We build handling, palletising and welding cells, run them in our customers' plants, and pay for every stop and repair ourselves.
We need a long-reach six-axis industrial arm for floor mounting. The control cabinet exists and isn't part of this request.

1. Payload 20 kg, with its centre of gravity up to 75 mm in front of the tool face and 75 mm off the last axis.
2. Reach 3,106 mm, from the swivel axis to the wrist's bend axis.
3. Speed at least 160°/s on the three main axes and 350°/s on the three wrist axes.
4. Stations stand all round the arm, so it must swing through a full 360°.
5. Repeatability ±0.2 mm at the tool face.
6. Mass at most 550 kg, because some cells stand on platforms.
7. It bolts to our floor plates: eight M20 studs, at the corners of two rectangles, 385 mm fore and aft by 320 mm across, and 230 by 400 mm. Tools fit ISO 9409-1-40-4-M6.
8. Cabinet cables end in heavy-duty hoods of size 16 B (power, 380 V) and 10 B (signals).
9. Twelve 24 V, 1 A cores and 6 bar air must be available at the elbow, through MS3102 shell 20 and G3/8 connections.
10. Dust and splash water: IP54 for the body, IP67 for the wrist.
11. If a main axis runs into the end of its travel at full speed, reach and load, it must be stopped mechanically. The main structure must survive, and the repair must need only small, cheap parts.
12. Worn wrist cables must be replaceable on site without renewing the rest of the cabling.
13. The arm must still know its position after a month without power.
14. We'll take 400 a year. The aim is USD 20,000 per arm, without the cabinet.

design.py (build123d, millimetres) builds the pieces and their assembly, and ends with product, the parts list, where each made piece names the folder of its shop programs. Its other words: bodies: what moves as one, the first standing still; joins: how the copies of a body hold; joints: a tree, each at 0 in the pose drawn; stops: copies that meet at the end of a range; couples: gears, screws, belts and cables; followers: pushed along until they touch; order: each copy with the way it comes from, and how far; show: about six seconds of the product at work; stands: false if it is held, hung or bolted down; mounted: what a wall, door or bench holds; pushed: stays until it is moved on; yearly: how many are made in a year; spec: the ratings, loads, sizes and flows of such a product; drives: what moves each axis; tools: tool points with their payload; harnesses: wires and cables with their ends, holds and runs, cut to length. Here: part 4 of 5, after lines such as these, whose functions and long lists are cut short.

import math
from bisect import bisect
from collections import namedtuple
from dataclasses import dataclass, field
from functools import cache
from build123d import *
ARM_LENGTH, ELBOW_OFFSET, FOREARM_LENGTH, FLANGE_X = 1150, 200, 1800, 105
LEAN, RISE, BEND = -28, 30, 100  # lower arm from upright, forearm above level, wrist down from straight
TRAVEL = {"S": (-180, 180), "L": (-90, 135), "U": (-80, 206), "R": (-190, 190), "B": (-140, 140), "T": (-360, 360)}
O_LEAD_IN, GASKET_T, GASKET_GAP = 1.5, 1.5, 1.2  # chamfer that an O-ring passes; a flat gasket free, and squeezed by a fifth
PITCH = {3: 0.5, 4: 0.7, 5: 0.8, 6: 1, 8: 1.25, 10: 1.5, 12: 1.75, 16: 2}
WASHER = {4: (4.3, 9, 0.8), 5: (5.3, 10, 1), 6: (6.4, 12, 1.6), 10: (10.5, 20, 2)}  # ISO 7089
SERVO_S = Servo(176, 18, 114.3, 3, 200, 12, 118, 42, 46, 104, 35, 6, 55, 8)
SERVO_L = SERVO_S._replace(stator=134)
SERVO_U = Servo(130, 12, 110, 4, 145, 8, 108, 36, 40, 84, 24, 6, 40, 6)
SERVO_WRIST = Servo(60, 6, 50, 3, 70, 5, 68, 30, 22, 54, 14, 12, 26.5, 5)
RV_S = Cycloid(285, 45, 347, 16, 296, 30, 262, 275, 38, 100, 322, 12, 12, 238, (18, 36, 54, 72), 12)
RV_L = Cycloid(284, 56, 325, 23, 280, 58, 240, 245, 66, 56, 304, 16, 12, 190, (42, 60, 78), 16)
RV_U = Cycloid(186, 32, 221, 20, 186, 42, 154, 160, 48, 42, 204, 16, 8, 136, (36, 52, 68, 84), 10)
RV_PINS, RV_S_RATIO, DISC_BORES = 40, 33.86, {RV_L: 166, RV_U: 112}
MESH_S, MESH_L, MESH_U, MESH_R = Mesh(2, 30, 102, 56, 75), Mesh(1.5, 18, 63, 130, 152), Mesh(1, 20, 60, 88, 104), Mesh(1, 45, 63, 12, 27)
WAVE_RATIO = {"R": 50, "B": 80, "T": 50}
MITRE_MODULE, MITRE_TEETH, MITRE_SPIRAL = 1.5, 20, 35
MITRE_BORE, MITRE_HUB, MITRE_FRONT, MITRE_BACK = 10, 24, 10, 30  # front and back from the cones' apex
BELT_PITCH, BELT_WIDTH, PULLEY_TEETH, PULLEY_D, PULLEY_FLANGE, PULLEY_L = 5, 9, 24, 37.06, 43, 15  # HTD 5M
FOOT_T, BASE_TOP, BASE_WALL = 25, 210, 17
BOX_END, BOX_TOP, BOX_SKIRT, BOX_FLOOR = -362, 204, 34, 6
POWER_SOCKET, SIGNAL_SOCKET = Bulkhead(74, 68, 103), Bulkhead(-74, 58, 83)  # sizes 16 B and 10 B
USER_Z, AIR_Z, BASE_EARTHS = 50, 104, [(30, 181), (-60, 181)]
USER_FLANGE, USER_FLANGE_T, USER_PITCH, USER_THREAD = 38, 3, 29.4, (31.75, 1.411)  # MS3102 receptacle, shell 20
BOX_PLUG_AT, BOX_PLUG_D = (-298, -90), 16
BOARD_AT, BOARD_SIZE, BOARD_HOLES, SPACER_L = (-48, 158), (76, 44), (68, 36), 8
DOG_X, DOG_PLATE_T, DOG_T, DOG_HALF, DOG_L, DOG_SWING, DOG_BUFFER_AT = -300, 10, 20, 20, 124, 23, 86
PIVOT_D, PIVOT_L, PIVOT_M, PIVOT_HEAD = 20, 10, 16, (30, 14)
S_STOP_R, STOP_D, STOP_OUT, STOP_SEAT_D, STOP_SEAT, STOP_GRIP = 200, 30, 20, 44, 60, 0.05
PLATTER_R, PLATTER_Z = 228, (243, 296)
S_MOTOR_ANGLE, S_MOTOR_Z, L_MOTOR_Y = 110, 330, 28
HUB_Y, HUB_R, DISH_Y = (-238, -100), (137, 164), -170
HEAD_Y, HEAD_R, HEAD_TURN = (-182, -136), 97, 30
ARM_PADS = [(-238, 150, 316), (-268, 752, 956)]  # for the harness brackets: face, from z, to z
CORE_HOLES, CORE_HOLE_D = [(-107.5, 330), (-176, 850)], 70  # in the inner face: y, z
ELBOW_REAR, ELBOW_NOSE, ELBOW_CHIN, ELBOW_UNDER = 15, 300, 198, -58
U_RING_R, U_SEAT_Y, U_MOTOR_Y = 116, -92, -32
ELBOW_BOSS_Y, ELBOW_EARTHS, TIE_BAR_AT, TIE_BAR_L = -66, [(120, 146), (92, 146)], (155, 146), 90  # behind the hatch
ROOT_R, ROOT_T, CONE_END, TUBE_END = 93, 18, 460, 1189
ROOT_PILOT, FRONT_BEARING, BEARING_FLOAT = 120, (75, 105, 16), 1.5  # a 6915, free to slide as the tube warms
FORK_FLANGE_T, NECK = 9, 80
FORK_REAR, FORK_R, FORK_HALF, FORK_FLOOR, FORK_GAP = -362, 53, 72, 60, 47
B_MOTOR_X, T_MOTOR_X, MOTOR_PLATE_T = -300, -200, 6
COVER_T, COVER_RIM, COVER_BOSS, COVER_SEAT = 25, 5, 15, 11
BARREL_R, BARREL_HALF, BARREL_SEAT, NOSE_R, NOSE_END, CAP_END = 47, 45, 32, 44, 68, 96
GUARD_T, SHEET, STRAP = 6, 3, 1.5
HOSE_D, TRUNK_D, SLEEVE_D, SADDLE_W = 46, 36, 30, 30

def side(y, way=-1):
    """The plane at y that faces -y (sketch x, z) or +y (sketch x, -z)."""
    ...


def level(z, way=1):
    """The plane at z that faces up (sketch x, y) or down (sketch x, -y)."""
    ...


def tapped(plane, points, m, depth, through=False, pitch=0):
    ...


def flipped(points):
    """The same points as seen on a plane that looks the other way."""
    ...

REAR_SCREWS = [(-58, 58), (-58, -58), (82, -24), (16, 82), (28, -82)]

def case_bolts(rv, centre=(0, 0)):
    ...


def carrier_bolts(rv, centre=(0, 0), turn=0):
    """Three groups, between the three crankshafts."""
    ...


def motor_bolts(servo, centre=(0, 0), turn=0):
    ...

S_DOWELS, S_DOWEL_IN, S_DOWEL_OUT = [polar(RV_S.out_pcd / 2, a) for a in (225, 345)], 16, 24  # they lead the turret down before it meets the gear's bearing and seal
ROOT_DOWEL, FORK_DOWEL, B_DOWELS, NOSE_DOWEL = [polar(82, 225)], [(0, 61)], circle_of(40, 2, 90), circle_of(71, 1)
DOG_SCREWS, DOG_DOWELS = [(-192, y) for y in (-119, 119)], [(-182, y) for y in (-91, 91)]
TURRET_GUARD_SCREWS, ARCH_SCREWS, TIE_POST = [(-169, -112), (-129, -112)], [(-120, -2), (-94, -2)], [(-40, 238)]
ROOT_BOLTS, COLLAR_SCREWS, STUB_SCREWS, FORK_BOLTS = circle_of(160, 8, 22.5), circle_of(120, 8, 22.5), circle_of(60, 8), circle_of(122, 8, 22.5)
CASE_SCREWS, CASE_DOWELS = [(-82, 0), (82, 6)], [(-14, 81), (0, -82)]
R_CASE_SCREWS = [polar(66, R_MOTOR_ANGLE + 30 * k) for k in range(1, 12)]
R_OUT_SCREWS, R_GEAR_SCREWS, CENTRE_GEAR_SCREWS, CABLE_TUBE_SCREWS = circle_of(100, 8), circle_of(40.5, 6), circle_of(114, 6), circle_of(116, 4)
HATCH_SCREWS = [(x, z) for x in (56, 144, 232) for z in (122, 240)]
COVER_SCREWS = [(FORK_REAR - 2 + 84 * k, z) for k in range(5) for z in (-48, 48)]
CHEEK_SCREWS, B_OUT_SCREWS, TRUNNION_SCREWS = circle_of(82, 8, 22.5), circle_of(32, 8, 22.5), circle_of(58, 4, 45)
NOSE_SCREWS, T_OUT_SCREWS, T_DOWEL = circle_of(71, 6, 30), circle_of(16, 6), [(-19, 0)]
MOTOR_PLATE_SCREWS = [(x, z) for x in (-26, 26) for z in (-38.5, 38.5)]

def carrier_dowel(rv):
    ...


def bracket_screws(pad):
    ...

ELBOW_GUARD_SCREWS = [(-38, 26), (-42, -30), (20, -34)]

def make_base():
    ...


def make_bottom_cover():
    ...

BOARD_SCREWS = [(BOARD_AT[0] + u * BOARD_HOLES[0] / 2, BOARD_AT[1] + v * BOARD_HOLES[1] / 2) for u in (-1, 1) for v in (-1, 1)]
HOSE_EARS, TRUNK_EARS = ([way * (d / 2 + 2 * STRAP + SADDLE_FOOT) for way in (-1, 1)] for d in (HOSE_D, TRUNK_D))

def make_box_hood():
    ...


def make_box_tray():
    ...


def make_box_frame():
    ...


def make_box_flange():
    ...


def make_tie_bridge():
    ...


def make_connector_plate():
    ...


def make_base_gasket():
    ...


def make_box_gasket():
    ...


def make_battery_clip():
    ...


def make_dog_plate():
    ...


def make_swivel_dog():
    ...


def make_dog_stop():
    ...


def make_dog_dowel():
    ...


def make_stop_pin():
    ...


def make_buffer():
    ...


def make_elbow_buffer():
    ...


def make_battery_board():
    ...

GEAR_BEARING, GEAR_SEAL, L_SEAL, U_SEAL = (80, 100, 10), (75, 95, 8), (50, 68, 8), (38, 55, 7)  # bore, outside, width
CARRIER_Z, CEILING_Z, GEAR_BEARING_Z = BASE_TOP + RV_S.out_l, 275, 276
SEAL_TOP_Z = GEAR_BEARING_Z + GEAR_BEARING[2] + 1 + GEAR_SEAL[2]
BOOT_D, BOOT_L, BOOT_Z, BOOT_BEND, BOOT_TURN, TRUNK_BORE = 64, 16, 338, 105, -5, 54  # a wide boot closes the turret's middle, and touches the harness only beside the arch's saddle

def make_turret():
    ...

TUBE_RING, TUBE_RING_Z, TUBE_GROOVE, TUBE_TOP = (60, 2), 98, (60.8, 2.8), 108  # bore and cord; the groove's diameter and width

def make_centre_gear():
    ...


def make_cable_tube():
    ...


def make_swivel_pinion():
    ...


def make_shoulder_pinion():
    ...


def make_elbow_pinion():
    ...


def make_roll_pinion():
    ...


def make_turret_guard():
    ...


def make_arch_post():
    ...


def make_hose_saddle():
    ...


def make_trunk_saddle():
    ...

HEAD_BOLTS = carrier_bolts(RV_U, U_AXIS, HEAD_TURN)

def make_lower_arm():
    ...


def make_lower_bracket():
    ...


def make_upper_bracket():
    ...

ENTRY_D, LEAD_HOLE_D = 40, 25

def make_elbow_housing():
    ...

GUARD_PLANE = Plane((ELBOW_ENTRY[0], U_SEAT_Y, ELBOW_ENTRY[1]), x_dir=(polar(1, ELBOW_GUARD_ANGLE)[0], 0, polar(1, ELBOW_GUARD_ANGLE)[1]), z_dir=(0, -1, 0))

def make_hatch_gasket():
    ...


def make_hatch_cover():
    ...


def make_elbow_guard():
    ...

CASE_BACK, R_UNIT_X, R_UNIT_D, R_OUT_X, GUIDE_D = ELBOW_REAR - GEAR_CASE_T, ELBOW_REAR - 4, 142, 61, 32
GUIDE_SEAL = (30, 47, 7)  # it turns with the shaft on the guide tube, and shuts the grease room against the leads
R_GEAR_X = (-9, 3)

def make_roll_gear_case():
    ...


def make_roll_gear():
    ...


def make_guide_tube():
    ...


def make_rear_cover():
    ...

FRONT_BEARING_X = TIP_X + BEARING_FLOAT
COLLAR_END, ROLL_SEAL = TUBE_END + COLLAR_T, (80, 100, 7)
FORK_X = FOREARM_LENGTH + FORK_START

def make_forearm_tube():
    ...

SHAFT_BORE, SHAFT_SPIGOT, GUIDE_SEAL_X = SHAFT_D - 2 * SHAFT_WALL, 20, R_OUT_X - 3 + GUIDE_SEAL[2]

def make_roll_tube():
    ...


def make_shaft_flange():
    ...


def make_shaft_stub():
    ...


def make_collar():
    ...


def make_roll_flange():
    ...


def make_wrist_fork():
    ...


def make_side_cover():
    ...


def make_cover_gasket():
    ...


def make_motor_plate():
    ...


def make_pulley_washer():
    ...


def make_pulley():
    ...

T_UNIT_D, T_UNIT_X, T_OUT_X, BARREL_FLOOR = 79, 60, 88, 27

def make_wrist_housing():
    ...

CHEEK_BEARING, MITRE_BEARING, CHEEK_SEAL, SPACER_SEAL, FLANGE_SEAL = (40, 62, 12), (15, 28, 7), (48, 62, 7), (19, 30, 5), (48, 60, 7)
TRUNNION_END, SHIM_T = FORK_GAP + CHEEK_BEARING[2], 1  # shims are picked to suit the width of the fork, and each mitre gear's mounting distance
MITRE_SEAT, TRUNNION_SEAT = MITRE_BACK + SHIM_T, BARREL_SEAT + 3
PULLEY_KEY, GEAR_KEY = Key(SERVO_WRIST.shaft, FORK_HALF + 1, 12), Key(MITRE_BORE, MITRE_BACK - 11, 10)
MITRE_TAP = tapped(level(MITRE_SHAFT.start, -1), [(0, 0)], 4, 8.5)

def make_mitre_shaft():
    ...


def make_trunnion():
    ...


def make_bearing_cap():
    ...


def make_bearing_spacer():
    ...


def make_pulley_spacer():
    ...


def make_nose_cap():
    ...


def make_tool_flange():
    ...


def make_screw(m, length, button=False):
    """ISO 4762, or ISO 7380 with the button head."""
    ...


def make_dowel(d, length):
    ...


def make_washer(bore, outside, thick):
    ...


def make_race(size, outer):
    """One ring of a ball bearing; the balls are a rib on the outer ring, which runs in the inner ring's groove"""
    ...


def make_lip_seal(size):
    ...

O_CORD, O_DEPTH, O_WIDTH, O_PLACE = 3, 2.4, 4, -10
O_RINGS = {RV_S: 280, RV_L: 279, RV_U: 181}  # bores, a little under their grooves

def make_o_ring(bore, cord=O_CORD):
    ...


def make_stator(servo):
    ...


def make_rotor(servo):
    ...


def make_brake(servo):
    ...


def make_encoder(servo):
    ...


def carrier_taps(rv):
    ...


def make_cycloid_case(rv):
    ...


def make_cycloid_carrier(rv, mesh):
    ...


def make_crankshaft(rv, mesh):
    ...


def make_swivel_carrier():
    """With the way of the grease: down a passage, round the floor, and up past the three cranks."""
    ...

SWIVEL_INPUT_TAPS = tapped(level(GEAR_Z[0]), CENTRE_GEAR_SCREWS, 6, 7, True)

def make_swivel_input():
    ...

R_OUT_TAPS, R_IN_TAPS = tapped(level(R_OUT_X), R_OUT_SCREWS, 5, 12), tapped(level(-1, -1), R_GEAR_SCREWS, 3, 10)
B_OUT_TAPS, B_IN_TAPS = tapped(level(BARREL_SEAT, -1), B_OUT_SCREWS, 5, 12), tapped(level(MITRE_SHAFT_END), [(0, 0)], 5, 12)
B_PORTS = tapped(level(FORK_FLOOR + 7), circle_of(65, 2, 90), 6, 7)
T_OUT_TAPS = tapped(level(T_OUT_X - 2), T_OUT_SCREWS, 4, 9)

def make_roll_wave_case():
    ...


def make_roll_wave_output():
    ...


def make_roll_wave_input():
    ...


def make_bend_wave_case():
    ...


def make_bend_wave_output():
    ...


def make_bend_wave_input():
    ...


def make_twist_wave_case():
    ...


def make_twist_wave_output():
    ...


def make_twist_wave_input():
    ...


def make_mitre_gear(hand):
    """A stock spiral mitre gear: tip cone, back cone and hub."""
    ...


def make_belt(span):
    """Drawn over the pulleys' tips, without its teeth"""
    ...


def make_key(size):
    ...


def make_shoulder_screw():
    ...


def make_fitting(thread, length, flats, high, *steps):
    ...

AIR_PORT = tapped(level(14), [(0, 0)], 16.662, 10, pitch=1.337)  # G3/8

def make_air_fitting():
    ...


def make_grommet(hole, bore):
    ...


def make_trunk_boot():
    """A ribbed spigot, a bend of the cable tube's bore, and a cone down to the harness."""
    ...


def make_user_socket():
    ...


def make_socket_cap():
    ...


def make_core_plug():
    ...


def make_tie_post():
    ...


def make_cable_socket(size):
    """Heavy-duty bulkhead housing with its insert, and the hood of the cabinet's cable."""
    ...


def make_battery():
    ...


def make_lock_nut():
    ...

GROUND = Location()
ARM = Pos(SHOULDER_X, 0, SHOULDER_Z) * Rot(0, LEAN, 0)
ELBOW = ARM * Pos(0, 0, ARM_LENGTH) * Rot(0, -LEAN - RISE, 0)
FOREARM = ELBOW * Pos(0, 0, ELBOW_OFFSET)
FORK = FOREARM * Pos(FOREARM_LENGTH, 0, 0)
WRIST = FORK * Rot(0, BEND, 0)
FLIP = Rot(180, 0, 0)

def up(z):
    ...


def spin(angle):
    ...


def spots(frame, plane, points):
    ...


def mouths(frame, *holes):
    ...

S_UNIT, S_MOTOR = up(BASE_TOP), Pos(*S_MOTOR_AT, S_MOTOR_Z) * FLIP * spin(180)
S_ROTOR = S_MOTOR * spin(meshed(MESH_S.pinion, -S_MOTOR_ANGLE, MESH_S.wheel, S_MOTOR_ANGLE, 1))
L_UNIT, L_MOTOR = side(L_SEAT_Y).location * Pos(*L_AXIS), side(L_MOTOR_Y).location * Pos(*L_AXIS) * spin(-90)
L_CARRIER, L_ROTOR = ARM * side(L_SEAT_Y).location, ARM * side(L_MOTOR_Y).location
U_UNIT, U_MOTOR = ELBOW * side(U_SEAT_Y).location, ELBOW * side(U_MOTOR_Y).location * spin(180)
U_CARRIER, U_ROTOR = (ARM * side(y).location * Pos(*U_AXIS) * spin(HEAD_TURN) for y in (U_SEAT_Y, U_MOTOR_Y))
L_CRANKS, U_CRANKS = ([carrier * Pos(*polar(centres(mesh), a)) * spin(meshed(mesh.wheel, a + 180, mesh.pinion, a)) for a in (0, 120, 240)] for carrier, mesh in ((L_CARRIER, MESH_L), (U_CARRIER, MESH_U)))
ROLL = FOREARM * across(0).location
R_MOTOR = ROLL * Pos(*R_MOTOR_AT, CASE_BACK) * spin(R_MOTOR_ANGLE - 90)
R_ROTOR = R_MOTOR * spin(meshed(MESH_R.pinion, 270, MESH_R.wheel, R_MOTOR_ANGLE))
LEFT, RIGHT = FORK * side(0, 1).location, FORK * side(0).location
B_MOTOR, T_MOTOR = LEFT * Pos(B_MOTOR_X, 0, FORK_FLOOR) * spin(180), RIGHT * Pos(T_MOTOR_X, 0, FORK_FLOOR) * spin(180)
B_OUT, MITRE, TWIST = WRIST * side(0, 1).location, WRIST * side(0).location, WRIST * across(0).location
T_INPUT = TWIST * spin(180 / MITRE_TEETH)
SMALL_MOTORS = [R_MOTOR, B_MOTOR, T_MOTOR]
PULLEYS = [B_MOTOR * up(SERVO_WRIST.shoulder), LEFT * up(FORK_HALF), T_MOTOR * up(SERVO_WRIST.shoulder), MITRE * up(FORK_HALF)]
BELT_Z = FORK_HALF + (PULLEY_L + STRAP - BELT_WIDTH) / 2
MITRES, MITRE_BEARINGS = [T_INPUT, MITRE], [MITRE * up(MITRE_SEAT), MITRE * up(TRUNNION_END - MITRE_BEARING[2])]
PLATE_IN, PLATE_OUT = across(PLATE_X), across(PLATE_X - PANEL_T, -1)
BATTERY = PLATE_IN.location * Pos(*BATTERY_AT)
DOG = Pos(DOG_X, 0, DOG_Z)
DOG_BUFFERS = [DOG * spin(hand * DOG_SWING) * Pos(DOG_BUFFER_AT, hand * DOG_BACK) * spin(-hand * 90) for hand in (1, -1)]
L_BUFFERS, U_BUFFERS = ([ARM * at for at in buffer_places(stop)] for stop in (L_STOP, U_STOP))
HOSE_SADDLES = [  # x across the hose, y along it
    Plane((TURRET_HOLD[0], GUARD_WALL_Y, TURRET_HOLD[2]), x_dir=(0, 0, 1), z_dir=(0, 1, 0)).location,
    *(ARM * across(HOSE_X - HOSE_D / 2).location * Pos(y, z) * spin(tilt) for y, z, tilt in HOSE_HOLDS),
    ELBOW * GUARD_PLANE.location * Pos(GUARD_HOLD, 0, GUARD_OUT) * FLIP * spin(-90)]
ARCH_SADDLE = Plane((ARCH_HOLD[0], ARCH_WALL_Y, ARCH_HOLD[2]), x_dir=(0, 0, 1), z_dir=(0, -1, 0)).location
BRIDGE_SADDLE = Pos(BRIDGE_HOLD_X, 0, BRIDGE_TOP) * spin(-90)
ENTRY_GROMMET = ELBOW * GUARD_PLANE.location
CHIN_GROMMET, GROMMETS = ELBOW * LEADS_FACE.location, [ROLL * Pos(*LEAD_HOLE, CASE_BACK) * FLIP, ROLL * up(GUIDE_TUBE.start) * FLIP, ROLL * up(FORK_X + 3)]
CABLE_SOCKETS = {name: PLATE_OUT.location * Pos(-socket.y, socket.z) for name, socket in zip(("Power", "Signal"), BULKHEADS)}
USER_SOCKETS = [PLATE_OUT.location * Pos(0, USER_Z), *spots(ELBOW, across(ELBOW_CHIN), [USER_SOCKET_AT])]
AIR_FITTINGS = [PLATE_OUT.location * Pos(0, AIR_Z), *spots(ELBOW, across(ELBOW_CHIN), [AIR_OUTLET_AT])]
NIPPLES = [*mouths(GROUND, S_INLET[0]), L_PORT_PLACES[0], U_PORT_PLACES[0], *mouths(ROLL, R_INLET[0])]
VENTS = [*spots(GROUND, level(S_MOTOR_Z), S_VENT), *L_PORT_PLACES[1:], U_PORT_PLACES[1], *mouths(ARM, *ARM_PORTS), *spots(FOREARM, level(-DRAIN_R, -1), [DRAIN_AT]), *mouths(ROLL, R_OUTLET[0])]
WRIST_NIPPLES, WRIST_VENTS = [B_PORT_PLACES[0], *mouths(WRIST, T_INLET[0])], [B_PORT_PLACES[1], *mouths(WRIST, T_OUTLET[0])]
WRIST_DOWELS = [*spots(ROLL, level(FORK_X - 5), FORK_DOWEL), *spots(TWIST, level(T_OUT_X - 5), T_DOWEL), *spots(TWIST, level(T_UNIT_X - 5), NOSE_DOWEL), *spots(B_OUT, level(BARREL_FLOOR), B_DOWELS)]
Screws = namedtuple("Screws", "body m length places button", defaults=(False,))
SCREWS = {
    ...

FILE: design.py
    "Arch post screw": Screws("turret", 6, 14, spots(GROUND, level(S_MOTOR_Z + GUARD_T), ARCH_SCREWS)),
    "Trunk saddle screw": Screws("turret", 6, 8, spots(ARCH_SADDLE, level(STRAP), [(e, 0) for e in TRUNK_EARS])),
    "Turret saddle screw": Screws("turret", 6, 8, spots(HOSE_SADDLES[0], level(STRAP), [(e, 0) for e in HOSE_EARS])),
    "Arm hub bolt": Screws("lower arm", 16, 55, spots(ARM, side(DISH_Y + 10), carrier_bolts(RV_L))),
    "Arm head bolt": Screws("lower arm", 10, 45, spots(ARM, side(HEAD_Y[0] + 11), HEAD_BOLTS)),
    "Bracket screw": Screws("lower arm", 6, 14, [at for pad in ARM_PADS for at in spots(ARM, side(pad[0] - GUARD_T), bracket_screws(pad))]),
    "Arm saddle screw": Screws("lower arm", 6, 8, [at * Pos(e, 0, STRAP) for at in HOSE_SADDLES[1:3] for e in HOSE_EARS]),
    "Elbow case bolt": Screws("elbow", 8, 40, spots(U_UNIT, level(RV_U.flange_t), case_bolts(RV_U))),
    "Elbow pinion screw": Screws("elbow rotor", 6, 80, [U_ROTOR * up(MESH_U.end)]),
    "Elbow motor bolt": Screws("elbow", 8, 25, spots(U_MOTOR, level(-SERVO_U.flange, -1), motor_bolts(SERVO_U))),
    "Elbow guard screw": Screws("elbow", 6, 16, spots(ELBOW, GUARD_PLANE.offset(GUARD_T), ELBOW_GUARD_SCREWS)),
    "Elbow saddle screw": Screws("elbow", 6, 8, spots(HOSE_SADDLES[3], level(STRAP), [(e, 0) for e in HOSE_EARS])),
    "Hatch screw": Screws("elbow", 5, 12, spots(ELBOW, side(GASKET_GAP + SHEET - U_SEAT_Y, 1), flipped(HATCH_SCREWS))),
    "Gear case screw": Screws("elbow", 6, 45, spots(ROLL, level(CASE_BACK + 7, -1), flipped(CASE_SCREWS))),
    "Rear cover screw": Screws("elbow", 6, 60, spots(ROLL, level(CASE_BACK - 8, -1), flipped(REAR_SCREWS))),
    "Roll case screw": Screws("elbow", 5, 30, spots(ROLL, level(R_UNIT_X + 22), R_CASE_SCREWS)),
    "Roll motor screw": Screws("elbow", 5, 16, spots(R_MOTOR, level(-SERVO_WRIST.flange, -1), motor_bolts(SERVO_WRIST))),
    "Roll pinion screw": Screws("roll rotor", 5, 10, [R_ROTOR * up(MESH_R.end + STRAP)], True),
    "Roll gear screw": Screws("roll input", 3, 16, spots(ROLL, level(R_GEAR_X[0], -1), R_GEAR_SCREWS)),
    "Forearm bolt": Screws("elbow", 10, 40, spots(ROLL, level(ELBOW_NOSE + ROOT_T + WASHER[10][2]), ROOT_BOLTS)),
    "Collar screw": Screws("elbow", 5, 30, spots(ROLL, level(COLLAR_END - 11), COLLAR_SCREWS)),
    "Roll shaft screw": Screws("fork", 5, 20, spots(ROLL, level(R_OUT_X + 10), R_OUT_SCREWS)),
    "Roll flange screw": Screws("fork", 6, 30, spots(ROLL, level(FORK_X - 3), STUB_SCREWS)),
    "Fork bolt": Screws("fork", 6, 18, spots(ROLL, level(FORK_X + FORK_FLANGE_T + WASHER[6][2]), FORK_BOLTS)),
    "Bend case screw": Screws("fork", 4, 14, spots(LEFT, level(FORK_FLOOR + 7), CHEEK_SCREWS)),
    "Bearing cap screw": Screws("fork", 4, 14, spots(RIGHT, level(FORK_FLOOR + 7), CHEEK_SCREWS)),
    "Bend motor screw": Screws("fork", 5, 12, spots(B_MOTOR, level(-SERVO_WRIST.flange, -1), motor_bolts(SERVO_WRIST))),
    "Twist motor screw": Screws("fork", 5, 12, spots(T_MOTOR, level(-SERVO_WRIST.flange, -1), motor_bolts(SERVO_WRIST))),
    "Bend plate screw": Screws("fork", 4, 14, spots(LEFT * Pos(B_MOTOR_X, 0), level(FORK_FLOOR + MOTOR_PLATE_T + WASHER[4][2]), MOTOR_PLATE_SCREWS)),
    "Twist plate screw": Screws("fork", 4, 14, spots(RIGHT * Pos(T_MOTOR_X, 0), level(FORK_FLOOR + MOTOR_PLATE_T + WASHER[4][2]), MOTOR_PLATE_SCREWS)),
    "Left cover screw": Screws("fork", 4, 20, spots(LEFT, level(FORK_HALF + GASKET_GAP + COVER_SEAT), COVER_SCREWS)),
    "Right cover screw": Screws("fork", 4, 20, spots(RIGHT, level(FORK_HALF + GASKET_GAP + COVER_SEAT), COVER_SCREWS)),
    "Pulley screw": Screws(None, 5, 10, [at * up(PULLEY_L + STRAP) for at in PULLEYS], True),
    "Bend output screw": Screws("wrist", 5, 16, spots(B_OUT, level(BARREL_FLOOR - WASHER[5][2], -1), B_OUT_SCREWS)),
    "Trunnion screw": Screws("wrist", 4, 12, spots(MITRE, level(TRUNNION_SEAT), TRUNNION_SCREWS)),
    "Nose screw": Screws("wrist", 4, 40, spots(TWIST, level(CAP_END - 5), NOSE_SCREWS)),
    "Mitre screw": Screws(None, 4, 10, [at * up(MITRE_FRONT - 2) * FLIP for at in MITRES], True),
    "Tool flange screw": Screws("flange", 4, 16, spots(TWIST, level(FLANGE_X - 10), T_OUT_SCREWS))}


def screws(name):
    kind = SCREWS[name]
    return each(kind.places, make_screw(kind.m, kind.length, kind.button))


def washers(name):
    size = WASHER[SCREWS[name].m]
    return each([at * up(-size[2]) for at in SCREWS[name].places], make_washer(*size))


def arm_dowel(rv, carrier):
    hole = carrier_dowel(rv)
    return mouths(carrier, hole)[0] * up(-hole.depth) * make_dowel(hole.d, 2 * hole.depth)


def each(places, piece):
    return [at * piece for at in places]


if __name__ == "__main__":
    assembly = Compound(children=[
        GROUND * make_base(),  # Base-1
        GROUND * make_bottom_cover(),  # Bottom cover-1
        GROUND * make_base_gasket(),  # Base gasket-1
        GROUND * make_box_hood(),  # Box hood-1
        GROUND * make_box_tray(),  # Box tray-1
        Pos(*BOX_PLUG_AT, BOX_TOP) * make_grommet(BOX_PLUG_D, 0),  # Box plug-1
        GROUND * make_box_frame(),  # Box frame-1
        GROUND * make_box_flange(),  # Box flange-1
        GROUND * make_tie_bridge(),  # Tie bridge-1
        GROUND * make_box_gasket(),  # Box gasket-1
        GROUND * make_connector_plate(),  # Connector plate-1
        CABLE_SOCKETS["Power"] * make_cable_socket(POWER_SOCKET),  # Power socket-1
        CABLE_SOCKETS["Signal"] * make_cable_socket(SIGNAL_SOCKET),  # Signal socket-1
        *each(USER_SOCKETS, make_user_socket()),  # User socket
        *each(USER_SOCKETS, make_socket_cap()),  # Socket cap
        *each(AIR_FITTINGS, make_air_fitting()),  # Air fitting
        *each([at * AIR_PORT.plane.location for at in AIR_FITTINGS], make_fitting(AIR_PORT.d, 8, 19, 4)),  # Air plug
        PLATE_IN.location * Pos(0, AIR_Z) * make_lock_nut(),  # Lock nut-1
        PLATE_IN.location * Pos(*BOARD_AT, SPACER_L) * make_battery_board(),  # Battery board-1
        *each(spots(GROUND, PLATE_IN, BOARD_SCREWS), make_washer(3.2, 6, SPACER_L)),  # Board spacer
        BATTERY * make_battery(),  # Battery-1
        BATTERY * make_battery_clip(),  # Battery clip-1
        GROUND * make_dog_plate(),  # Dog plate-1
        DOG * make_swivel_dog(),  # Swivel dog-1
        DOG * make_shoulder_screw(),  # Dog pivot-1
        GROUND * make_dog_stop(),  # Dog stop-1
        *each(DOG_BUFFERS + L_BUFFERS, make_buffer()),  # Buffer
        *each(spots(GROUND, level(BASE_TOP), DOG_DOWELS), make_dog_dowel()),  # Dog dowel
        # Axis S
        S_UNIT * make_cycloid_case(RV_S),  # Swivel reducer case-1
        S_UNIT * up(O_PLACE) * make_o_ring(O_RINGS[RV_S]),  # Swivel O-ring-1
        S_UNIT * make_swivel_carrier(),  # Swivel reducer carrier-1
        S_UNIT * make_swivel_input(),  # Swivel reducer input-1
        S_UNIT * make_centre_gear(),  # Centre gear-1
        S_UNIT * make_cable_tube(),  # Cable tube-1
        S_UNIT * up(TUBE_RING_Z) * make_o_ring(*TUBE_RING),  # Tube O-ring-1
        up(GEAR_BEARING_Z) * make_race(GEAR_BEARING, False),  # Gear bearing inner-1
        up(GEAR_BEARING_Z) * make_race(GEAR_BEARING, True),  # Gear bearing outer-1
        up(SEAL_TOP_Z) * FLIP * make_lip_seal(GEAR_SEAL),  # Gear seal-1
        GROUND * make_turret(),  # Turret-1
        *each(spots(GROUND, level(CARRIER_Z - S_DOWEL_IN), S_DOWELS), make_dowel(10, S_DOWEL_IN + S_DOWEL_OUT)),  # Turret dowel
        Pos(S_STOP_R, 0, PLATTER_Z[0]) * FLIP * make_stop_pin(),  # Stop pin-1
        S_MOTOR * make_stator(SERVO_S),  # Swivel stator-1
        S_ROTOR * make_rotor(SERVO_S),  # Swivel rotor-1
        S_MOTOR * make_brake(SERVO_S),  # Swivel brake-1
        S_MOTOR * make_encoder(SERVO_S),  # Swivel encoder-1
        S_ROTOR * make_swivel_pinion(),  # Swivel pinion-1
        *each(NIPPLES, make_fitting(10, 6, 11, 5, (4.5, 9), (6.5, 13))),  # Grease nipple
        *each(VENTS, make_fitting(10, 6, 13, 5)),  # Vent plug
        # Axis L
        L_UNIT * make_cycloid_case(RV_L),  # Shoulder reducer case-1
        L_UNIT * up(O_PLACE) * make_o_ring(O_RINGS[RV_L]),  # Shoulder O-ring-1
        L_CARRIER * make_cycloid_carrier(RV_L, MESH_L),  # Shoulder reducer carrier-1
        *each(L_CRANKS, make_crankshaft(RV_L, MESH_L)),  # Shoulder crank gear
        L_MOTOR * make_stator(SERVO_L),  # Shoulder stator-1
        L_ROTOR * make_rotor(SERVO_L),  # Shoulder rotor-1
        L_MOTOR * make_brake(SERVO_L),  # Shoulder brake-1
        L_MOTOR * make_encoder(SERVO_L),  # Shoulder encoder-1
        L_ROTOR * make_shoulder_pinion(),  # Shoulder pinion-1
        L_MOTOR * up(8) * make_lip_seal(L_SEAL),  # Shoulder seal-1
        *each(U_BUFFERS, make_elbow_buffer()),  # Elbow buffer
        ARM * make_lower_arm(),  # Lower arm-1
        arm_dowel(RV_L, L_CARRIER),  # Hub dowel-1
        arm_dowel(RV_U, U_CARRIER),  # Head dowel-1
        *each([ARM * side(y, 1).location * Pos(0, -z) for y, z in CORE_HOLES], make_core_plug()),  # Core plug
        # Axis U
        U_UNIT * make_cycloid_case(RV_U),  # Elbow reducer case-1
        U_UNIT * up(O_PLACE) * make_o_ring(O_RINGS[RV_U]),  # Elbow O-ring-1
        U_CARRIER * make_cycloid_carrier(RV_U, MESH_U),  # Elbow reducer carrier-1
        *each(U_CRANKS, make_crankshaft(RV_U, MESH_U)),  # Elbow crank gear
        U_MOTOR * make_stator(SERVO_U),  # Elbow stator-1
        U_ROTOR * make_rotor(SERVO_U),  # Elbow rotor-1
        U_MOTOR * make_brake(SERVO_U),  # Elbow brake-1
        U_MOTOR * make_encoder(SERVO_U),  # Elbow encoder-1
        U_ROTOR * make_elbow_pinion(),  # Elbow pinion-1
        U_MOTOR * up(8) * make_lip_seal(U_SEAL),  # Elbow seal-1
        ELBOW * make_elbow_housing(),  # Elbow housing-1
        ELBOW * make_hatch_gasket(),  # Hatch gasket-1
        ELBOW * make_hatch_cover(),  # Hatch cover-1
        # Axis R
        ROLL * make_roll_gear_case(),  # Roll gear case-1
        *each(spots(ROLL, level(ELBOW_REAR - 8), CASE_DOWELS) + spots(ROLL, level(ELBOW_NOSE - 8), ROOT_DOWEL), make_dowel(6, 16)),  # Elbow dowel
        ROLL * up(CASE_BACK) * make_rear_cover(),  # Rear cover-1
        *each(SMALL_MOTORS, make_stator(SERVO_WRIST)),  # Wrist stator
        *each([R_ROTOR, B_MOTOR, T_MOTOR], make_rotor(SERVO_WRIST)),  # Wrist rotor
        *each(SMALL_MOTORS, make_brake(SERVO_WRIST)),  # Wrist brake
        *each(SMALL_MOTORS, make_encoder(SERVO_WRIST)),  # Wrist encoder
        R_ROTOR * make_roll_pinion(),  # Roll pinion-1
        R_ROTOR * up(MESH_R.end) * make_washer(5.3, 20, STRAP),  # Pinion washer-1
        ROLL * make_roll_gear(),  # Roll gear-1
        ROLL * make_guide_tube(),  # Guide tube-1
        ROLL * make_roll_wave_case(),  # Roll circular spline-1
        ROLL * make_roll_wave_output(),  # Roll flexspline-1
        ROLL * make_roll_wave_input(),  # Roll wave generator-1
        FOREARM * make_forearm_tube(),  # Forearm tube-1
        ROLL * make_shaft_flange(),  # Shaft flange-1
        ROLL * up(GUIDE_SEAL_X) * FLIP * make_lip_seal(GUIDE_SEAL),  # Guide seal-1
        ROLL * make_roll_tube(),  # Roll tube-1
        ROLL * make_shaft_stub(),  # Shaft stub-1
        ROLL * up(FRONT_BEARING_X) * make_race(FRONT_BEARING, False),  # Front bearing inner-1
        ROLL * up(FRONT_BEARING_X) * make_race(FRONT_BEARING, True),  # Front bearing outer-1
        ROLL * make_collar(),  # Collar-1
        ROLL * up(COLLAR_END) * FLIP * make_lip_seal(ROLL_SEAL),  # Roll seal-1
        ROLL * make_roll_flange(),  # Roll flange-1
        # Axes B and T
        FORK * make_wrist_fork(),  # Wrist fork-1
        *each(WRIST_DOWELS, make_dowel(4, 10)),  # Wrist dowel
        *each(WRIST_NIPPLES, make_fitting(6, 4, 7, 3, (4.5, 6), (6.5, 10))),  # Wrist nipple
        *each(WRIST_VENTS, make_fitting(6, 4, 7, 3)),  # Wrist vent
        *each([LEFT * up(FORK_HALF), RIGHT * up(FORK_HALF)], make_cover_gasket()),  # Cover gasket
        *each([LEFT * up(FORK_HALF + GASKET_GAP), RIGHT * up(FORK_HALF + GASKET_GAP)], make_side_cover()),  # Side cover
        *each([B_MOTOR, T_MOTOR], make_motor_plate()),  # Motor plate
        *each(PULLEYS, make_pulley()),  # Pulley
        *each([at * up(PULLEY_L) for at in PULLEYS], make_pulley_washer()),  # Pulley washer
        LEFT * up(BELT_Z) * make_belt(B_MOTOR_X),  # Bend belt-1
        RIGHT * up(BELT_Z) * make_belt(T_MOTOR_X),  # Twist belt-1
        LEFT * make_bend_wave_case(),  # Bend circular spline-1
        B_OUT * make_bend_wave_output(),  # Bend flexspline-1
        LEFT * make_bend_wave_input(),  # Bend wave generator-1
        WRIST * make_wrist_housing(),  # Wrist housing-1
        MITRE * make_trunnion(),  # Trunnion-1
        RIGHT * make_bearing_cap(),  # Bearing cap-1
        MITRE * up(FORK_GAP) * make_race(CHEEK_BEARING, False),  # Cheek bearing inner-1
        RIGHT * up(FORK_GAP) * make_race(CHEEK_BEARING, True),  # Cheek bearing outer-1
        RIGHT * up(TRUNNION_END) * make_washer(50, CHEEK_BEARING[1] - 0.2, SHIM_T),  # Cheek shim-1
        RIGHT * up(FORK_GAP) * FLIP * make_lip_seal(CHEEK_SEAL),  # Cheek seal-1
        RIGHT * up(FORK_FLOOR + 7) * FLIP * make_lip_seal(SPACER_SEAL),  # Spacer seal-1
        MITRE * make_mitre_shaft(),  # Mitre shaft-1

        MITRE * make_key(PULLEY_KEY),  # Mitre key-1
        *each(MITRES, make_key(GEAR_KEY)),  # Gear key
        *each(MITRE_BEARINGS, make_race(MITRE_BEARING, False)),  # Mitre bearing inner
        *each(MITRE_BEARINGS, make_race(MITRE_BEARING, True)),  # Mitre bearing outer
        MITRE * make_bearing_spacer(),  # Bearing spacer-1
        MITRE * make_pulley_spacer(),  # Pulley spacer-1
        T_INPUT * make_mitre_gear(1),  # Mitre gear-1
        MITRE * make_mitre_gear(-1),  # Mitre pinion-1
        *each([at * up(MITRE_BACK) for at in MITRES], make_washer(MITRE_BORE + 0.1, 18, SHIM_T)),  # Mitre shim
        *each([at * up(MITRE_FRONT - 2) for at in MITRES], make_washer(4.3, 14, 2)),  # Mitre washer
        TWIST * make_twist_wave_case(),  # Twist circular spline-1
        TWIST * make_twist_wave_output(),  # Twist flexspline-1
        T_INPUT * make_twist_wave_input(),  # Twist wave generator-1
        TWIST * make_nose_cap(),  # Nose cap-1
        TWIST * up(CAP_END) * FLIP * make_lip_seal(FLANGE_SEAL),  # Flange seal-1
        TWIST * make_tool_flange(),  # Tool flange-1
        # What holds the harness
        up(BOOT_Z) * spin(BOOT_TURN) * make_trunk_boot(),  # Trunk boot-1
        GROUND * make_arch_post(),  # Arch post-1
        *each([ARCH_SADDLE, BRIDGE_SADDLE], make_trunk_saddle()),  # Trunk saddle
        Pos(*TIE_POST[0], 304) * make_tie_post(),  # Tie post-1
        ELBOW * side(ELBOW_BOSS_Y, 1).location * Pos(*flipped([TIE_BAR_AT])[0]) * make_fitting(6, 10, 10, TIE_BAR_L),  # Tie bar-1
        GROUND * make_turret_guard(),  # Turret guard-1
        ARM * make_lower_bracket(),  # Lower bracket-1
        ARM * make_upper_bracket(),  # Upper bracket-1
        ELBOW * make_elbow_guard(),  # Elbow guard-1
        *each(HOSE_SADDLES, make_hose_saddle()),  # Hose saddle
        ENTRY_GROMMET * make_grommet(ENTRY_D, SLEEVE_D),  # Entry grommet-1
        CHIN_GROMMET * make_grommet(LEAD_HOLE_D, 15),  # Chin grommet-1
        *each(GROMMETS, make_grommet(LEAD_HOLE_D, 20)),  # Lead grommet
        # Screws
        *screws("Swivel case bolt"),  # Swivel case bolt
        *screws("Bottom screw"),  # Bottom screw
        *screws("Box screw"),  # Box screw
        *screws("Earth screw"),  # Earth screw
        *screws("Base earth screw"),  # Base earth screw
        *screws("Box earth screw"),  # Box earth screw
        *screws("Panel earth screw"),  # Panel earth screw
        *screws("Arm earth screw"),  # Arm earth screw
        *screws("Fork earth screw"),  # Fork earth screw
        *screws("Bridge saddle screw"),  # Bridge saddle screw
        *screws("Plate user screw"),  # Plate user screw
        *screws("Elbow user screw"),  # Elbow user screw
        *screws("Plate screw"),  # Plate screw
        *screws("Socket screw"),  # Socket screw
        *screws("Board screw"),  # Board screw
        *screws("Clip screw"),  # Clip screw
        *screws("Dog plate bolt"),  # Dog plate bolt
        *screws("Dog buffer screw"),  # Dog buffer screw
        *screws("Arm buffer screw"),  # Arm buffer screw
        *screws("Turret bolt"),  # Turret bolt
        *screws("Cable tube screw"),  # Cable tube screw
        *screws("Centre gear screw"),  # Centre gear screw
        *screws("Swivel pinion screw"),  # Swivel pinion screw
        *screws("Swivel motor bolt"),  # Swivel motor bolt
        *screws("Shoulder case bolt"),  # Shoulder case bolt
        *screws("Shoulder pinion screw"),  # Shoulder pinion screw
        *screws("Shoulder motor bolt"),  # Shoulder motor bolt
        *screws("Turret guard screw"),  # Turret guard screw
        *screws("Arch post screw"),  # Arch post screw
        *screws("Trunk saddle screw"),  # Trunk saddle screw
        *screws("Turret saddle screw"),  # Turret saddle screw
        *screws("Arm hub bolt"),  # Arm hub bolt
        *screws("Arm head bolt"),  # Arm head bolt
        *screws("Bracket screw"),  # Bracket screw
        *screws("Arm saddle screw"),  # Arm saddle screw
        *screws("Elbow case bolt"),  # Elbow case bolt
        *screws("Elbow pinion screw"),  # Elbow pinion screw
        *screws("Elbow motor bolt"),  # Elbow motor bolt
        *screws("Elbow guard screw"),  # Elbow guard screw
        *screws("Elbow saddle screw"),  # Elbow saddle screw
        *screws("Hatch screw"),  # Hatch screw
        *screws("Gear case screw"),  # Gear case screw
        *screws("Rear cover screw"),  # Rear cover screw
        *screws("Roll case screw"),  # Roll case screw
        *screws("Roll motor screw"),  # Roll motor screw
        *screws("Roll pinion screw"),  # Roll pinion screw
        *screws("Roll gear screw"),  # Roll gear screw
        *screws("Forearm bolt"),  # Forearm bolt
        *washers("Forearm bolt"),  # Forearm washer
        *screws("Collar screw"),  # Collar screw
        *screws("Roll shaft screw"),  # Roll shaft screw
        *screws("Roll flange screw"),  # Roll flange screw
        *screws("Fork bolt"),  # Fork bolt
        *washers("Fork bolt"),  # Fork washer
        *screws("Bend case screw"),  # Bend case screw
        *screws("Bearing cap screw"),  # Bearing cap screw
        *screws("Bend motor screw"),  # Bend motor screw
        *screws("Twist motor screw"),  # Twist motor screw
        *screws("Bend plate screw"),  # Bend plate screw
        *washers("Bend plate screw"),  # Bend plate washer
        *screws("Twist plate screw"),  # Twist plate screw
        *washers("Twist plate screw"),  # Twist plate washer
        *screws("Left cover screw"),  # Left cover screw
        *screws("Right cover screw"),  # Right cover screw
        *screws("Pulley screw"),  # Pulley screw
        *screws("Bend output screw"),  # Bend output screw
        *washers("Bend output screw"),  # Bend washer
        *screws("Trunnion screw"),  # Trunnion screw
        *screws("Nose screw"),  # Nose screw
        *screws("Mitre screw"),  # Mitre screw
        *screws("Tool flange screw"),  # Tool flange screw
    ])


# ================================================================ The product
BLUE, BLACK = "#1565b8 paint", "black paint"


def point(frame, *p):
    return [round(v, 3) for v in (frame * Pos(*(p or (0, 0, 0)))).position]


def way(frame, *v):
    return [round(c, 6) for c in (frame * Pos(*(v or (0, 0, 1)))).position - frame.position]


def copies(*names):
    """Every screw of that name; "Pin-2" as it stands; "Pin*3" for Pin-1 to Pin-3; else the only copy."""
    out = []
    for name in names:
        stem, _, count = name.partition("*")
        count = int(count or len(SCREWS[name].places) if count or name in SCREWS else 1)
        out += [name] if name[-1].isdigit() and stem == name or name[0] == "@" else [f"{stem}-{k + 1}" for k in range(count)]
    return out


def made(material, finish, *names):
    return {name: {"folder": name.lower().replace(" ", "_"), "material": material, "finish": finish} for name in names}


def threads(*taps):
    return [{"male": False, "d": t.d, "pitch": t.lead(), "from": point(t.plane.location, *p, 0), "to": point(t.plane.location, *p, -t.depth)} for t in taps for p in t.points]


def stud(d, pitch, length):
    return [{"male": True, "d": d, "pitch": pitch, "from": [0, 0, 0], "to": [0, 0, -length]}]


def bought(name, grams, finish="steel", material="steel", threads=None):
    return {"bought": name, "finish": finish, "material": material, "grams": grams, **({"threads": threads} if threads else {})}


def servo_pieces(prefix, servo, rating, grams):
    name = f"AC servo motor {rating}, with shaft seal, 24 V spring brake and absolute encoder"
    return {
        f"{prefix} stator": bought(name, 0.58 * grams, BLACK), f"{prefix} brake": bought(name, 0.16 * grams, BLACK), f"{prefix} encoder": bought(name, 0.03 * grams, "black plastic", "aluminium"),
        f"{prefix} rotor": bought(name, 0.23 * grams, threads=threads(tapped(level(servo.shaft_l), [(0, 0)], servo.tap, 3 * servo.tap)))}


def bearing(name, number, grams):
    return {f"{name} inner": bought(number, 0.35 * grams), f"{name} outer": bought(number, 0.65 * grams)}


def seal(size, rubber="NBR"):
    return bought("shaft lip seal {}x{}x{} {}".format(*size, rubber), round(size[1] * size[2] / 22), "black rubber", f"rubber {rubber}")


def screw_finish(name):
    """What shows on the blue links is painted with them."""
    if name.endswith(("case bolt", "hub bolt", "head bolt", "cover screw")) or name.startswith(("Forearm", "Fork bolt", "Elbow user", "Collar", "Nose", "Hatch", "Plate", "Dog")):
        return BLUE
    return "zinc steel" if "saddle" in name or "Bracket" in name else "blackened steel"


# Motors and reducers are built to the robot maker's order: a reducer's frame and ratings are those of the class named, and it comes with its output seal; shafts, ports and hole patterns are this robot's own
# At the axes' top speeds motors S, L and U turn at 3166, 4183 and 3590 rpm. Wound for 94, 82 and 83 V per 1000 rpm, they then need 298, 343 and 298 V of the 380
S_REDUCER, L_REDUCER, U_REDUCER = "hollow cycloidal reducer, RV-200C class", "cycloidal reducer 141:1, RV-320E class", "cycloidal reducer 121:1, RV-125N class"
R_REDUCER, B_REDUCER, T_REDUCER = "hollow strain wave reducer 50:1, size 32", "strain wave reducer 80:1, size 20", "strain wave reducer 50:1, size 17"
CAP_THREAD = threads(tapped(level(22), [(0, 0)], USER_THREAD[0], 14, pitch=USER_THREAD[1]))[0]
PIECES = {
    **made("cast iron", BLUE, "Base"),
    **made("ductile iron", BLUE, "Turret", "Lower arm"),
    **made("aluminium A356", BLUE, "Elbow housing", "Forearm tube", "Wrist fork", "Wrist housing"),  # temper T6 to ASTM B26, by an outside heat treater between casting and machining
    **made("aluminium A356", BLUE, "Rear cover", "Side cover"),
    **made("aluminium 6061-T6", BLUE, "Roll gear case", "Collar", "Nose cap"),
    **made("aluminium 6061-T6", "aluminium", "Cable tube", "Motor plate", "Pulley", "Bearing cap"),
    **made("aluminium 5052-H32", BLUE, "Hatch cover"),
    **made("steel DC01", BLUE, "Box hood", "Box tray"),
    **made("mild steel S235", BLACK, "Arch post", "Turret guard", "Lower bracket", "Upper bracket"),
    **made("mild steel S235", BLUE, "Tie bridge"),
    **made("steel DC01", "zinc steel", "Bottom cover", "Hose saddle", "Trunk saddle", "Battery clip", "Pulley washer"),
    **made("structural steel S355", BLUE, "Box frame", "Box flange", "Connector plate", "Dog plate", "Dog stop", "Buffer"),
    **made("aluminium 6063-T6", BLUE, "Elbow buffer"),
    **made("structural steel S355", "blackened steel", "Swivel dog"),
    **made("structural steel S355", BLACK, "Elbow guard", "Shaft flange", "Roll tube", "Shaft stub"),
    **made("steel C45", BLUE, "Roll flange"),
    **made("steel C45", "blackened steel", "Guide tube", "Bearing spacer"),
    **made("steel C45", "steel", "Pulley spacer"),
    **made("steel C45", "zinc steel", "Trunnion"),
    **made("alloy steel 42CrMo4", "steel", "Mitre shaft", "Dog dowel"),
    **made("alloy steel 42CrMo4", BLUE, "Stop pin"),
    **made("steel C45", "brass", "Tool flange"),  # yellow passivated zinc, which looks like brass
    **made("case-hardening steel 16MnCr5", "steel", "Centre gear", "Swivel pinion", "Shoulder pinion", "Elbow pinion", "Roll pinion", "Roll gear"),
    **made("rubber NBR", "black rubber", "Base gasket", "Box gasket", "Hatch gasket", "Cover gasket"),
    **made("FR4", "green plastic", "Battery board"),
    **servo_pieces("Swivel", SERVO_S, "400 V 3.8 kW at 3000 rpm, top speed 5000 rpm, 18.6 N m at rest", 19500),
    **servo_pieces("Shoulder", SERVO_L, "400 V 5.3 kW at 3000 rpm, top speed 5000 rpm, 28.4 N m at rest", 23500),
    **servo_pieces("Elbow", SERVO_U, "400 V 2.3 kW at 3000 rpm, top speed 5000 rpm, 11.5 N m at rest", 11000),
    **servo_pieces("Wrist", SERVO_WRIST, "400 V 400 W at 3000 rpm, top speed 6000 rpm, 1.27 N m", 1700),
    "Swivel reducer case": bought(S_REDUCER, 10000, "blackened steel"),
    "Swivel reducer carrier": bought(S_REDUCER, 31000, "blackened steel", threads=threads(carrier_taps(RV_S))),
    "Swivel reducer input": bought(S_REDUCER, 2800, threads=threads(SWIVEL_INPUT_TAPS)),
    "Shoulder reducer case": bought(L_REDUCER, 15500, "blackened steel"),
    "Shoulder reducer carrier": bought(L_REDUCER, 24000, threads=threads(carrier_taps(RV_L))),
    "Shoulder crank gear": bought(L_REDUCER, 1600),
    "Elbow reducer case": bought(U_REDUCER, 5600, BLUE),
    "Elbow reducer carrier": bought(U_REDUCER, 7200, threads=threads(carrier_taps(RV_U))),
    "Elbow crank gear": bought(U_REDUCER, 360),
    "Roll circular spline": bought(R_REDUCER, 1400),
    "Roll flexspline": bought(R_REDUCER, 2100, threads=threads(R_OUT_TAPS)),
    "Roll wave generator": bought(R_REDUCER, 600, threads=threads(R_IN_TAPS)),
    "Bend circular spline": bought(B_REDUCER, 680, threads=threads(B_PORTS)),
    "Bend flexspline": bought(B_REDUCER, 280, threads=threads(B_OUT_TAPS)),
    "Bend wave generator": bought(B_REDUCER, 180, threads=threads(B_IN_TAPS)),
    "Twist circular spline": bought(T_REDUCER, 460),
    "Twist flexspline": bought(T_REDUCER, 200, threads=threads(T_OUT_TAPS)),
    "Twist wave generator": bought(T_REDUCER, 120, threads=threads(MITRE_TAP)),
    **bearing("Gear bearing", "ball bearing 6816 80x100x10", 150),
    **bearing("Front bearing", "ball bearing 6915-2RS 75x105x16", 360),
    **bearing("Cheek bearing", "ball bearing 6908-2RS 40x62x12", 110),
    "Mitre bearing inner": {"bought": "BEARING 6902"}, "Mitre bearing outer": {"bought": "BEARING 6902"},
    "Gear seal": seal(GEAR_SEAL), "Shoulder seal": seal(L_SEAL, "FKM"), "Elbow seal": seal(U_SEAL, "FKM"), "Guide seal": seal(GUIDE_SEAL),
    "Roll seal": seal(ROLL_SEAL), "Cheek seal": seal(CHEEK_SEAL), "Spacer seal": seal(SPACER_SEAL, "FKM"), "Flange seal": seal(FLANGE_SEAL),
    **{f"{name} O-ring": {"bought": f"ORING {O_RINGS[rv]}x{O_CORD}"} for name, rv in (("Swivel", RV_S), ("Shoulder", RV_L), ("Elbow", RV_U))},
    "Tube O-ring": {"bought": "ORING {}x{}".format(*TUBE_RING)},
    **{f"{name} belt": bought(f"toothed belt HTD {PULLEY_TEETH * BELT_PITCH - 2 * x}-5M-{BELT_WIDTH}", 30, "black rubber", "rubber CR") for name, x in (("Bend", B_MOTOR_X), ("Twist", T_MOTOR_X))},
    **{name: bought(f"spiral mitre gear, module {MITRE_MODULE}, {MITRE_TEETH} teeth, {hand} hand, case hardened and ground, bore {MITRE_BORE} H7 with keyway", 65) for name, hand in (("Mitre gear", "right"), ("Mitre pinion", "left"))},
    "Mitre key": bought("parallel key DIN 6885 A 5x5x12", 2), "Gear key": bought("parallel key DIN 6885 A 3x3x10", 0.7), "Mitre shim": bought("shim washer 10x18x1", 1.4),
    **{f"{name} washer": bought(f"hardened washer ISO 7089 {m}, 300 HV", grams, finish) for name, m, grams, finish in (
        ("Forearm", 10, 3.6, BLUE), ("Fork", 6, 1, BLUE), ("Bend", 5, 0.4, "steel"), ("Bend plate", 4, 0.3, "steel"), ("Twist plate", 4, 0.3, "steel"))},
    "Pinion washer": bought("washer 5.3x20x1.5", 3), "Mitre washer": bought("hardened washer 4.3x14x2", 2),
    "Turret dowel": {"bought": "ISO2338 10x40"}, "Hub dowel": {"bought": "ISO2338 10x40"}, "Head dowel": {"bought": "ISO2338 6x24"},
    "Cheek shim": bought("shim ring DIN 988 50x62x1", 8),
    "Elbow dowel": {"bought": "ISO2338 6x16"}, "Wrist dowel": {"bought": "ISO2338 4x10"},
    "Dog pivot": bought(f"shoulder screw {PIVOT_D}x{PIVOT_L} with short thread M{PIVOT_M}", 110, "blackened steel", threads=stud(PIVOT_M, PITCH[PIVOT_M], DOG_PLATE_T)),
    "Grease nipple": bought("grease nipple DIN 71412 M10x1", 8, "zinc steel", threads=stud(10, 1, 6)),
    "Vent plug": bought("vent plug M10x1", 9, BLUE, threads=stud(10, 1, 6)),
    "Wrist nipple": bought("grease nipple DIN 71412 M6x1", 3, "zinc steel", threads=stud(6, 1, 4)),
    "Wrist vent": bought("sealing plug M6x1", 2, BLUE, threads=stud(6, 1, 4)),
    "Power socket": bought("heavy-duty connector 16 B 500 V IP65, bulkhead housing with gasket, crimp modules of 10 to 40 A and hood", 520, BLUE, "aluminium"),
    "Signal socket": bought("heavy-duty connector 10 B IP65, bulkhead housing with gasket, 42-pole crimp insert and hood", 420, BLUE, "aluminium"),
    "User socket": bought("flange receptacle MS3102 shell 20, 14-pole, with gasket", 45, BLUE, "aluminium", [{**CAP_THREAD, "male": True}]),
    "Socket cap": bought("screw cap for receptacle shell 20", 14, "black plastic", "plastic", [CAP_THREAD]),
    "Air fitting": bought("bulkhead air fitting G3/8, thread M20x1.5", 55, BLUE, "brass", threads(AIR_PORT) + stud(20, 1.5, 14)),
    "Air plug": bought("sealing plug G3/8", 22, BLUE, "brass", stud(AIR_PORT.d, AIR_PORT.pitch, 8)),
    "Lock nut": bought("lock nut M20x1.5", 8, "zinc steel", threads=threads(tapped(level(5), [(0, 0)], 20, 5, pitch=1.5))),
    "Battery": bought("lithium primary battery pack 3.6 V, 3 x ER6V with fuse and lead", 55, "white plastic", "plastic"),
    "Board spacer": bought("nylon spacer 3.2x6x8", 0.2, "white plastic", "PA6"),
    "Tie post": bought("cable tie mount with stud M6", 12, "zinc steel", threads=stud(6, 1, 10)),
    "Tie bar": bought("hexagon spacer M6x90 with stud", 60, "zinc steel", threads=stud(6, 1, 10)),
    "Trunk boot": bought("angled cable boot 64 to 36 with ribbed spigot", 130, "black rubber", "rubber NBR"),
    "Box plug": bought("ribbed blanking plug 16", 4, "black rubber", "rubber NBR"),
    "Core plug": bought("ribbed blanking plug 70", 22, BLUE, "rubber NBR"),
    "Entry grommet": bought("split cable grommet 40", 14, "black rubber", "rubber NBR"),
    "Chin grommet": bought("split cable grommet 25, bore 15", 6, "black rubber", "rubber NBR"),
    "Lead grommet": bought("split cable grommet 25, bore 20", 4, "black rubber", "rubber NBR"),
    **{name: {"bought": f"ISO{7380 if s.button else 4762} M{s.m}x{s.length}", "finish": screw_finish(name)} for name, s in SCREWS.items()}}


def motor(prefix, k=1):
    return [f"{prefix} {part}-{k}" for part in ("stator", "brake", "encoder")]


BODIES = {
    "base": [],
    "dog": ["Swivel dog"],
    "turret": ["Turret", "Swivel reducer carrier", "Cable tube", "Gear bearing outer", "Gear seal", "Tube O-ring", "Turret dowel*2", "Stop pin", *motor("Swivel"), *motor("Shoulder"), "Shoulder reducer case",
               "Shoulder O-ring", "Shoulder seal", "Grease nipple*2", "Vent plug*3", "Trunk boot", "Arch post", "Trunk saddle-1", "Tie post", "Turret guard", "Hose saddle-1", "Earth screw-3"],
    "centre gear": ["Centre gear", "Swivel reducer input", "Gear bearing inner"],
    "swivel rotor": ["Swivel rotor", "Swivel pinion"],
    "lower arm": ["Lower arm", "Shoulder reducer carrier", "Elbow reducer carrier", "Lower bracket", "Upper bracket", "Hose saddle-2", "Hose saddle-3", "Vent plug-5", "Vent plug-6", "Vent plug-7", "Core plug*2",
                  "Hub dowel", "Head dowel", "Buffer-3", "Buffer-4", "Elbow buffer*2"],
    "shoulder rotor": ["Shoulder rotor", "Shoulder pinion"],
    **{f"{name.lower()} crank {k}": [f"{name} crank gear-{k}"] for name in ("Shoulder", "Elbow") for k in (1, 2, 3)},
    "elbow": ["Elbow housing", "Elbow reducer case", "Elbow O-ring", "Elbow seal", *motor("Elbow"), *motor("Wrist"), "Hatch gasket", "Hatch cover", "Roll gear case", "Elbow dowel*3", "Rear cover",
              "Guide tube", "Roll circular spline", "Forearm tube", "Front bearing outer", "Collar", "Roll seal", "Grease nipple-3", "Vent plug-4", "Vent plug-8", "Elbow guard",
              "Hose saddle-4", "Entry grommet", "Chin grommet", "Lead grommet*2", "User socket-2", "Socket cap-2", "Air fitting-2", "Air plug-2",
              "Grease nipple-4", "Vent plug-9", "Forearm washer*8", "Tie bar", "Earth screw-4", "Earth screw-5"],
    "elbow rotor": ["Elbow rotor", "Elbow pinion"],
    "roll rotor": ["Wrist rotor-1", "Roll pinion", "Pinion washer"],
    "roll input": ["Roll wave generator", "Roll gear"],
    "fork": ["Wrist fork", "Roll flexspline", "Shaft flange", "Roll tube", "Shaft stub", "Front bearing inner", "Roll flange", "Wrist dowel-1", "Lead grommet-3",
             "Guide seal", "Cheek seal", "Fork washer*8", "Bend plate washer*4", "Twist plate washer*4", "Wrist nipple-1", "Wrist vent-1",
             "Cover gasket*2", "Side cover*2", "Motor plate*2", *motor("Wrist", 2), *motor("Wrist", 3), "Bend belt", "Twist belt", "Bend circular spline", "Bearing cap", "Cheek bearing outer", "Cheek shim", "Spacer seal"],
    "bend rotor": ["Wrist rotor-2", "Pulley-1", "Pulley washer-1", "Pulley screw-1"],
    "bend input": ["Bend wave generator", "Pulley-2", "Pulley washer-2", "Pulley screw-2"],
    "wrist": ["Wrist housing", "Bend flexspline", "Trunnion", "Cheek bearing inner", "Mitre bearing outer*2", "Twist circular spline", "Nose cap", "Flange seal",
              "Wrist dowel-3", "Wrist dowel-4", "Wrist dowel-5", "Bend washer*8", "Wrist nipple-2", "Wrist vent-2"],
    "twist rotor": ["Wrist rotor-3", "Pulley-3", "Pulley washer-3", "Pulley screw-3"],
    "mitre shaft": ["Mitre shaft", "Mitre key", "Mitre bearing inner*2", "Bearing spacer", "Pulley spacer", "Pulley-4", "Pulley washer-4", "Pulley screw-4",
                    "Mitre pinion", "Gear key-2", "Mitre shim-2", "Mitre washer-2", "Mitre screw-2"],
    "twist input": ["Twist wave generator", "Mitre gear", "Gear key-1", "Mitre shim-1", "Mitre washer-1", "Mitre screw-1"],
    "flange": ["Tool flange", "Twist flexspline", "Wrist dowel-2"]}
POSE = {"S": 0, "L": LEAN, "U": RISE + LEAN, "R": 0, "B": BEND, "T": 0}


def hinge(name, on, moves, frame):
    """About the frame's z."""
    limits = {"range": [end - POSE[name] for end in TRAVEL[name]]} if name in TRAVEL else {}
    return {"name": name, "type": "hinge", "on": on, "moves": moves, "at": point(frame), "axis": way(frame), **limits}


def shaft(body, on, frame):
    return hinge(body, on, body, frame)


JOINTS = [
    hinge("S", "base", "turret", S_UNIT), hinge("L", "turret", "lower arm", L_UNIT * FLIP), hinge("U", "lower arm", "elbow", U_UNIT),
    hinge("R", "elbow", "fork", ROLL * up(FRONT_BEARING_X)), hinge("B", "fork", "wrist", LEFT), hinge("T", "wrist", "flange", TWIST * up(NOSE_END)),
    {**shaft("dog", "base", DOG), "range": [-DOG_SWING, DOG_SWING]},
    shaft("centre gear", "turret", S_UNIT), shaft("swivel rotor", "turret", S_ROTOR),
    shaft("shoulder rotor", "turret", L_ROTOR), *(shaft(f"shoulder crank {k + 1}", "lower arm", at) for k, at in enumerate(L_CRANKS)),
    shaft("elbow rotor", "elbow", U_ROTOR), *(shaft(f"elbow crank {k + 1}", "lower arm", at) for k, at in enumerate(U_CRANKS)),
    shaft("roll input", "elbow", ROLL * up(R_UNIT_X)), shaft("roll rotor", "elbow", R_ROTOR),
    shaft("bend input", "fork", LEFT * up(FORK_FLOOR)), shaft("bend rotor", "fork", B_MOTOR),
    shaft("twist input", "wrist", T_INPUT * up(T_UNIT_X)), shaft("mitre shaft", "wrist", MITRE * up(FORK_GAP)), shaft("twist rotor", "fork", T_MOTOR)]


def couple(follows, drive, ratio, *between, **words):
    return {"follows": follows, "drive": drive, **({"ratio": ratio} if ratio else {}), "between": copies(*between), **words}


def cycloid_couples(joint, name, mesh, moved):
    """The cranks turn once on the carrier for each ring pin; the pinion drives all three, and stands on the case."""
    cranks = [couple(f"{name.lower()} crank {k}", joint, RV_PINS, f"{name} crank gear-{k}", f"{name} reducer {moved}", unit=True) for k in (1, 2, 3)]
    # The last term is the carrier's own turn, which the pinion sees as well; a couple has one driver, so it stands in the ratio
    return [*cranks, couple(f"{name.lower()} rotor", f"{name.lower()} crank 1", -mesh.wheel / mesh.pinion - 1 / RV_PINS, f"{name} pinion", f"{name} crank gear-1")]


COUPLES = [
    couple("centre gear", "S", RV_S_RATIO, "Swivel reducer input", "Swivel reducer carrier", unit=True),
    couple("swivel rotor", "centre gear", MESH_S.wheel / MESH_S.pinion, "Swivel pinion", "Centre gear"),
    *cycloid_couples("L", "Shoulder", MESH_L, "carrier"), *cycloid_couples("U", "Elbow", MESH_U, "case"),
    couple("roll input", "R", -WAVE_RATIO["R"], "Roll wave generator", "Roll flexspline", unit=True),
    couple("roll rotor", "roll input", -MESH_R.wheel / MESH_R.pinion, "Roll pinion", "Roll gear"),
    couple("bend input", "B", -WAVE_RATIO["B"], "Bend wave generator", "Bend flexspline", unit=True),
    couple("bend rotor", "bend input", None, "Pulley-1", "Pulley-2", belt="Bend belt-1"),
    couple("twist input", "T", -WAVE_RATIO["T"], "Twist wave generator", "Twist flexspline", unit=True),
    couple("mitre shaft", "twist input", -1, "Mitre pinion", "Mitre gear"),
    couple("twist rotor", "mitre shaft", None, "Pulley-3", "Pulley-4", belt="Twist belt-1")]  # motor T also follows B turn for turn, which only its drive's "with" says


def drive(joint, prefix, k, rated, peak, speed, **words):
    """Motor torque x ratio x efficiency (0.8 cycloidal, 0.7 strain wave), or the reducer's own rating where that is lower."""
    return {"joint": joint, "by": [f"{prefix} stator-{k}", f"{prefix} rotor-{k}"], "rated": rated, "peak": peak, "speed": speed, "brake": True, **words}


def joined(how, *pairs):
    return [[*copies(*pair), how] for pair in pairs]


# Metal faces that close a grease room, the base's bottom, the elbow or the forearm have a bead of liquid gasket, which holds nothing and is left out
JOINS = [
    *joined("weld", ("Box tray", "Box hood"), *((wall, frame) for wall in ("Box tray", "Box hood") for frame in ("Box frame", "Box flange"))),  # tight seams
    *joined("weld", ("Tie bridge", "Box tray")),  # fillets on three sides
    *joined("weld", ("Dog stop", "Dog plate")),  # 5 mm fillets all round, but for the dog's tail; behind the buffers a 6 mm bevel weld, dressed flush
    *joined("weld", ("Shaft flange", "Roll tube"), ("Shaft stub", "Roll tube")),  # V butt welds through the whole wall: TIG root, MAG cap, tested by ultrasound
    *joined("press", ("Stop pin", "Turret")),
    *joined("press", *((f"Turret dowel-{k}", "Swivel reducer carrier") for k in (1, 2)), *((f"Dog dowel-{k}", "Base") for k in (1, 2)), *((f"Elbow dowel-{k}", "Elbow housing") for k in (1, 2, 3)),
            ("Hub dowel", "Shoulder reducer carrier"), ("Head dowel", "Elbow reducer carrier"), ("Guide tube", "Roll gear case"),
            *((f"Wrist dowel-{k + 1}", seat) for k, seat in enumerate(("Roll flange", "Twist flexspline", "Twist circular spline", "Bend flexspline", "Bend flexspline")))),
    *joined("press", ("Gear seal", "Turret"), ("Shoulder seal", "Turret"), ("Elbow seal", "Elbow housing"), ("Guide seal", "Shaft flange"),
            ("Roll seal", "Collar"), ("Cheek seal", "Bearing cap"), ("Spacer seal", "Bearing cap"), ("Flange seal", "Nose cap")),
    *joined("press", ("Gear bearing inner", "Centre gear"), ("Front bearing inner", "Shaft stub"), ("Cheek bearing outer", "Bearing cap"), ("Mitre bearing outer-1", "Trunnion"), ("Mitre bearing outer-2", "Trunnion")),
    *joined("press", ("Trunk boot", "Turret"), ("Box plug", "Box hood"), ("Core plug-1", "Lower arm"), ("Core plug-2", "Lower arm")),
    *joined("press", ("Entry grommet", "Elbow housing"), ("Chin grommet", "Elbow housing"), ("Lead grommet-1", "Roll gear case"), ("Lead grommet-2", "Guide tube"), ("Lead grommet-3", "Roll flange"))]


# ---------------------------------------------------------------- Order of assembly
def first(*names):
    return {"put": copies(*names)}


def put(frame, travel, *names):
    """Comes along the frame's z; from behind if the travel is negative."""
    return {"put": copies(*names), "from": way(frame, 0, 0, math.copysign(1, travel)), "travel": abs(travel)}


def fasten(name):
    return put(SCREWS[name].places[0], SCREWS[name].length + 2, name)


def fasten_from_the_side(name, washer, points):
    return [{"put": [f"{piece}-{k + 1}"], "path": [way(at, 0, 0, SCREWS[name].length + 2), way(at, *p, 0)]} for k, (at, p) in enumerate(zip(SCREWS[name].places, points)) for piece in (washer, name)]


def group(name, *steps):
    return {"group": name, "steps": list(steps)}


def rings(name, k=1):
    return f"{name} inner-{k}", f"{name} outer-{k}"


def wave_unit(name):
    return f"{name} circular spline", f"{name} flexspline", f"{name} wave generator"
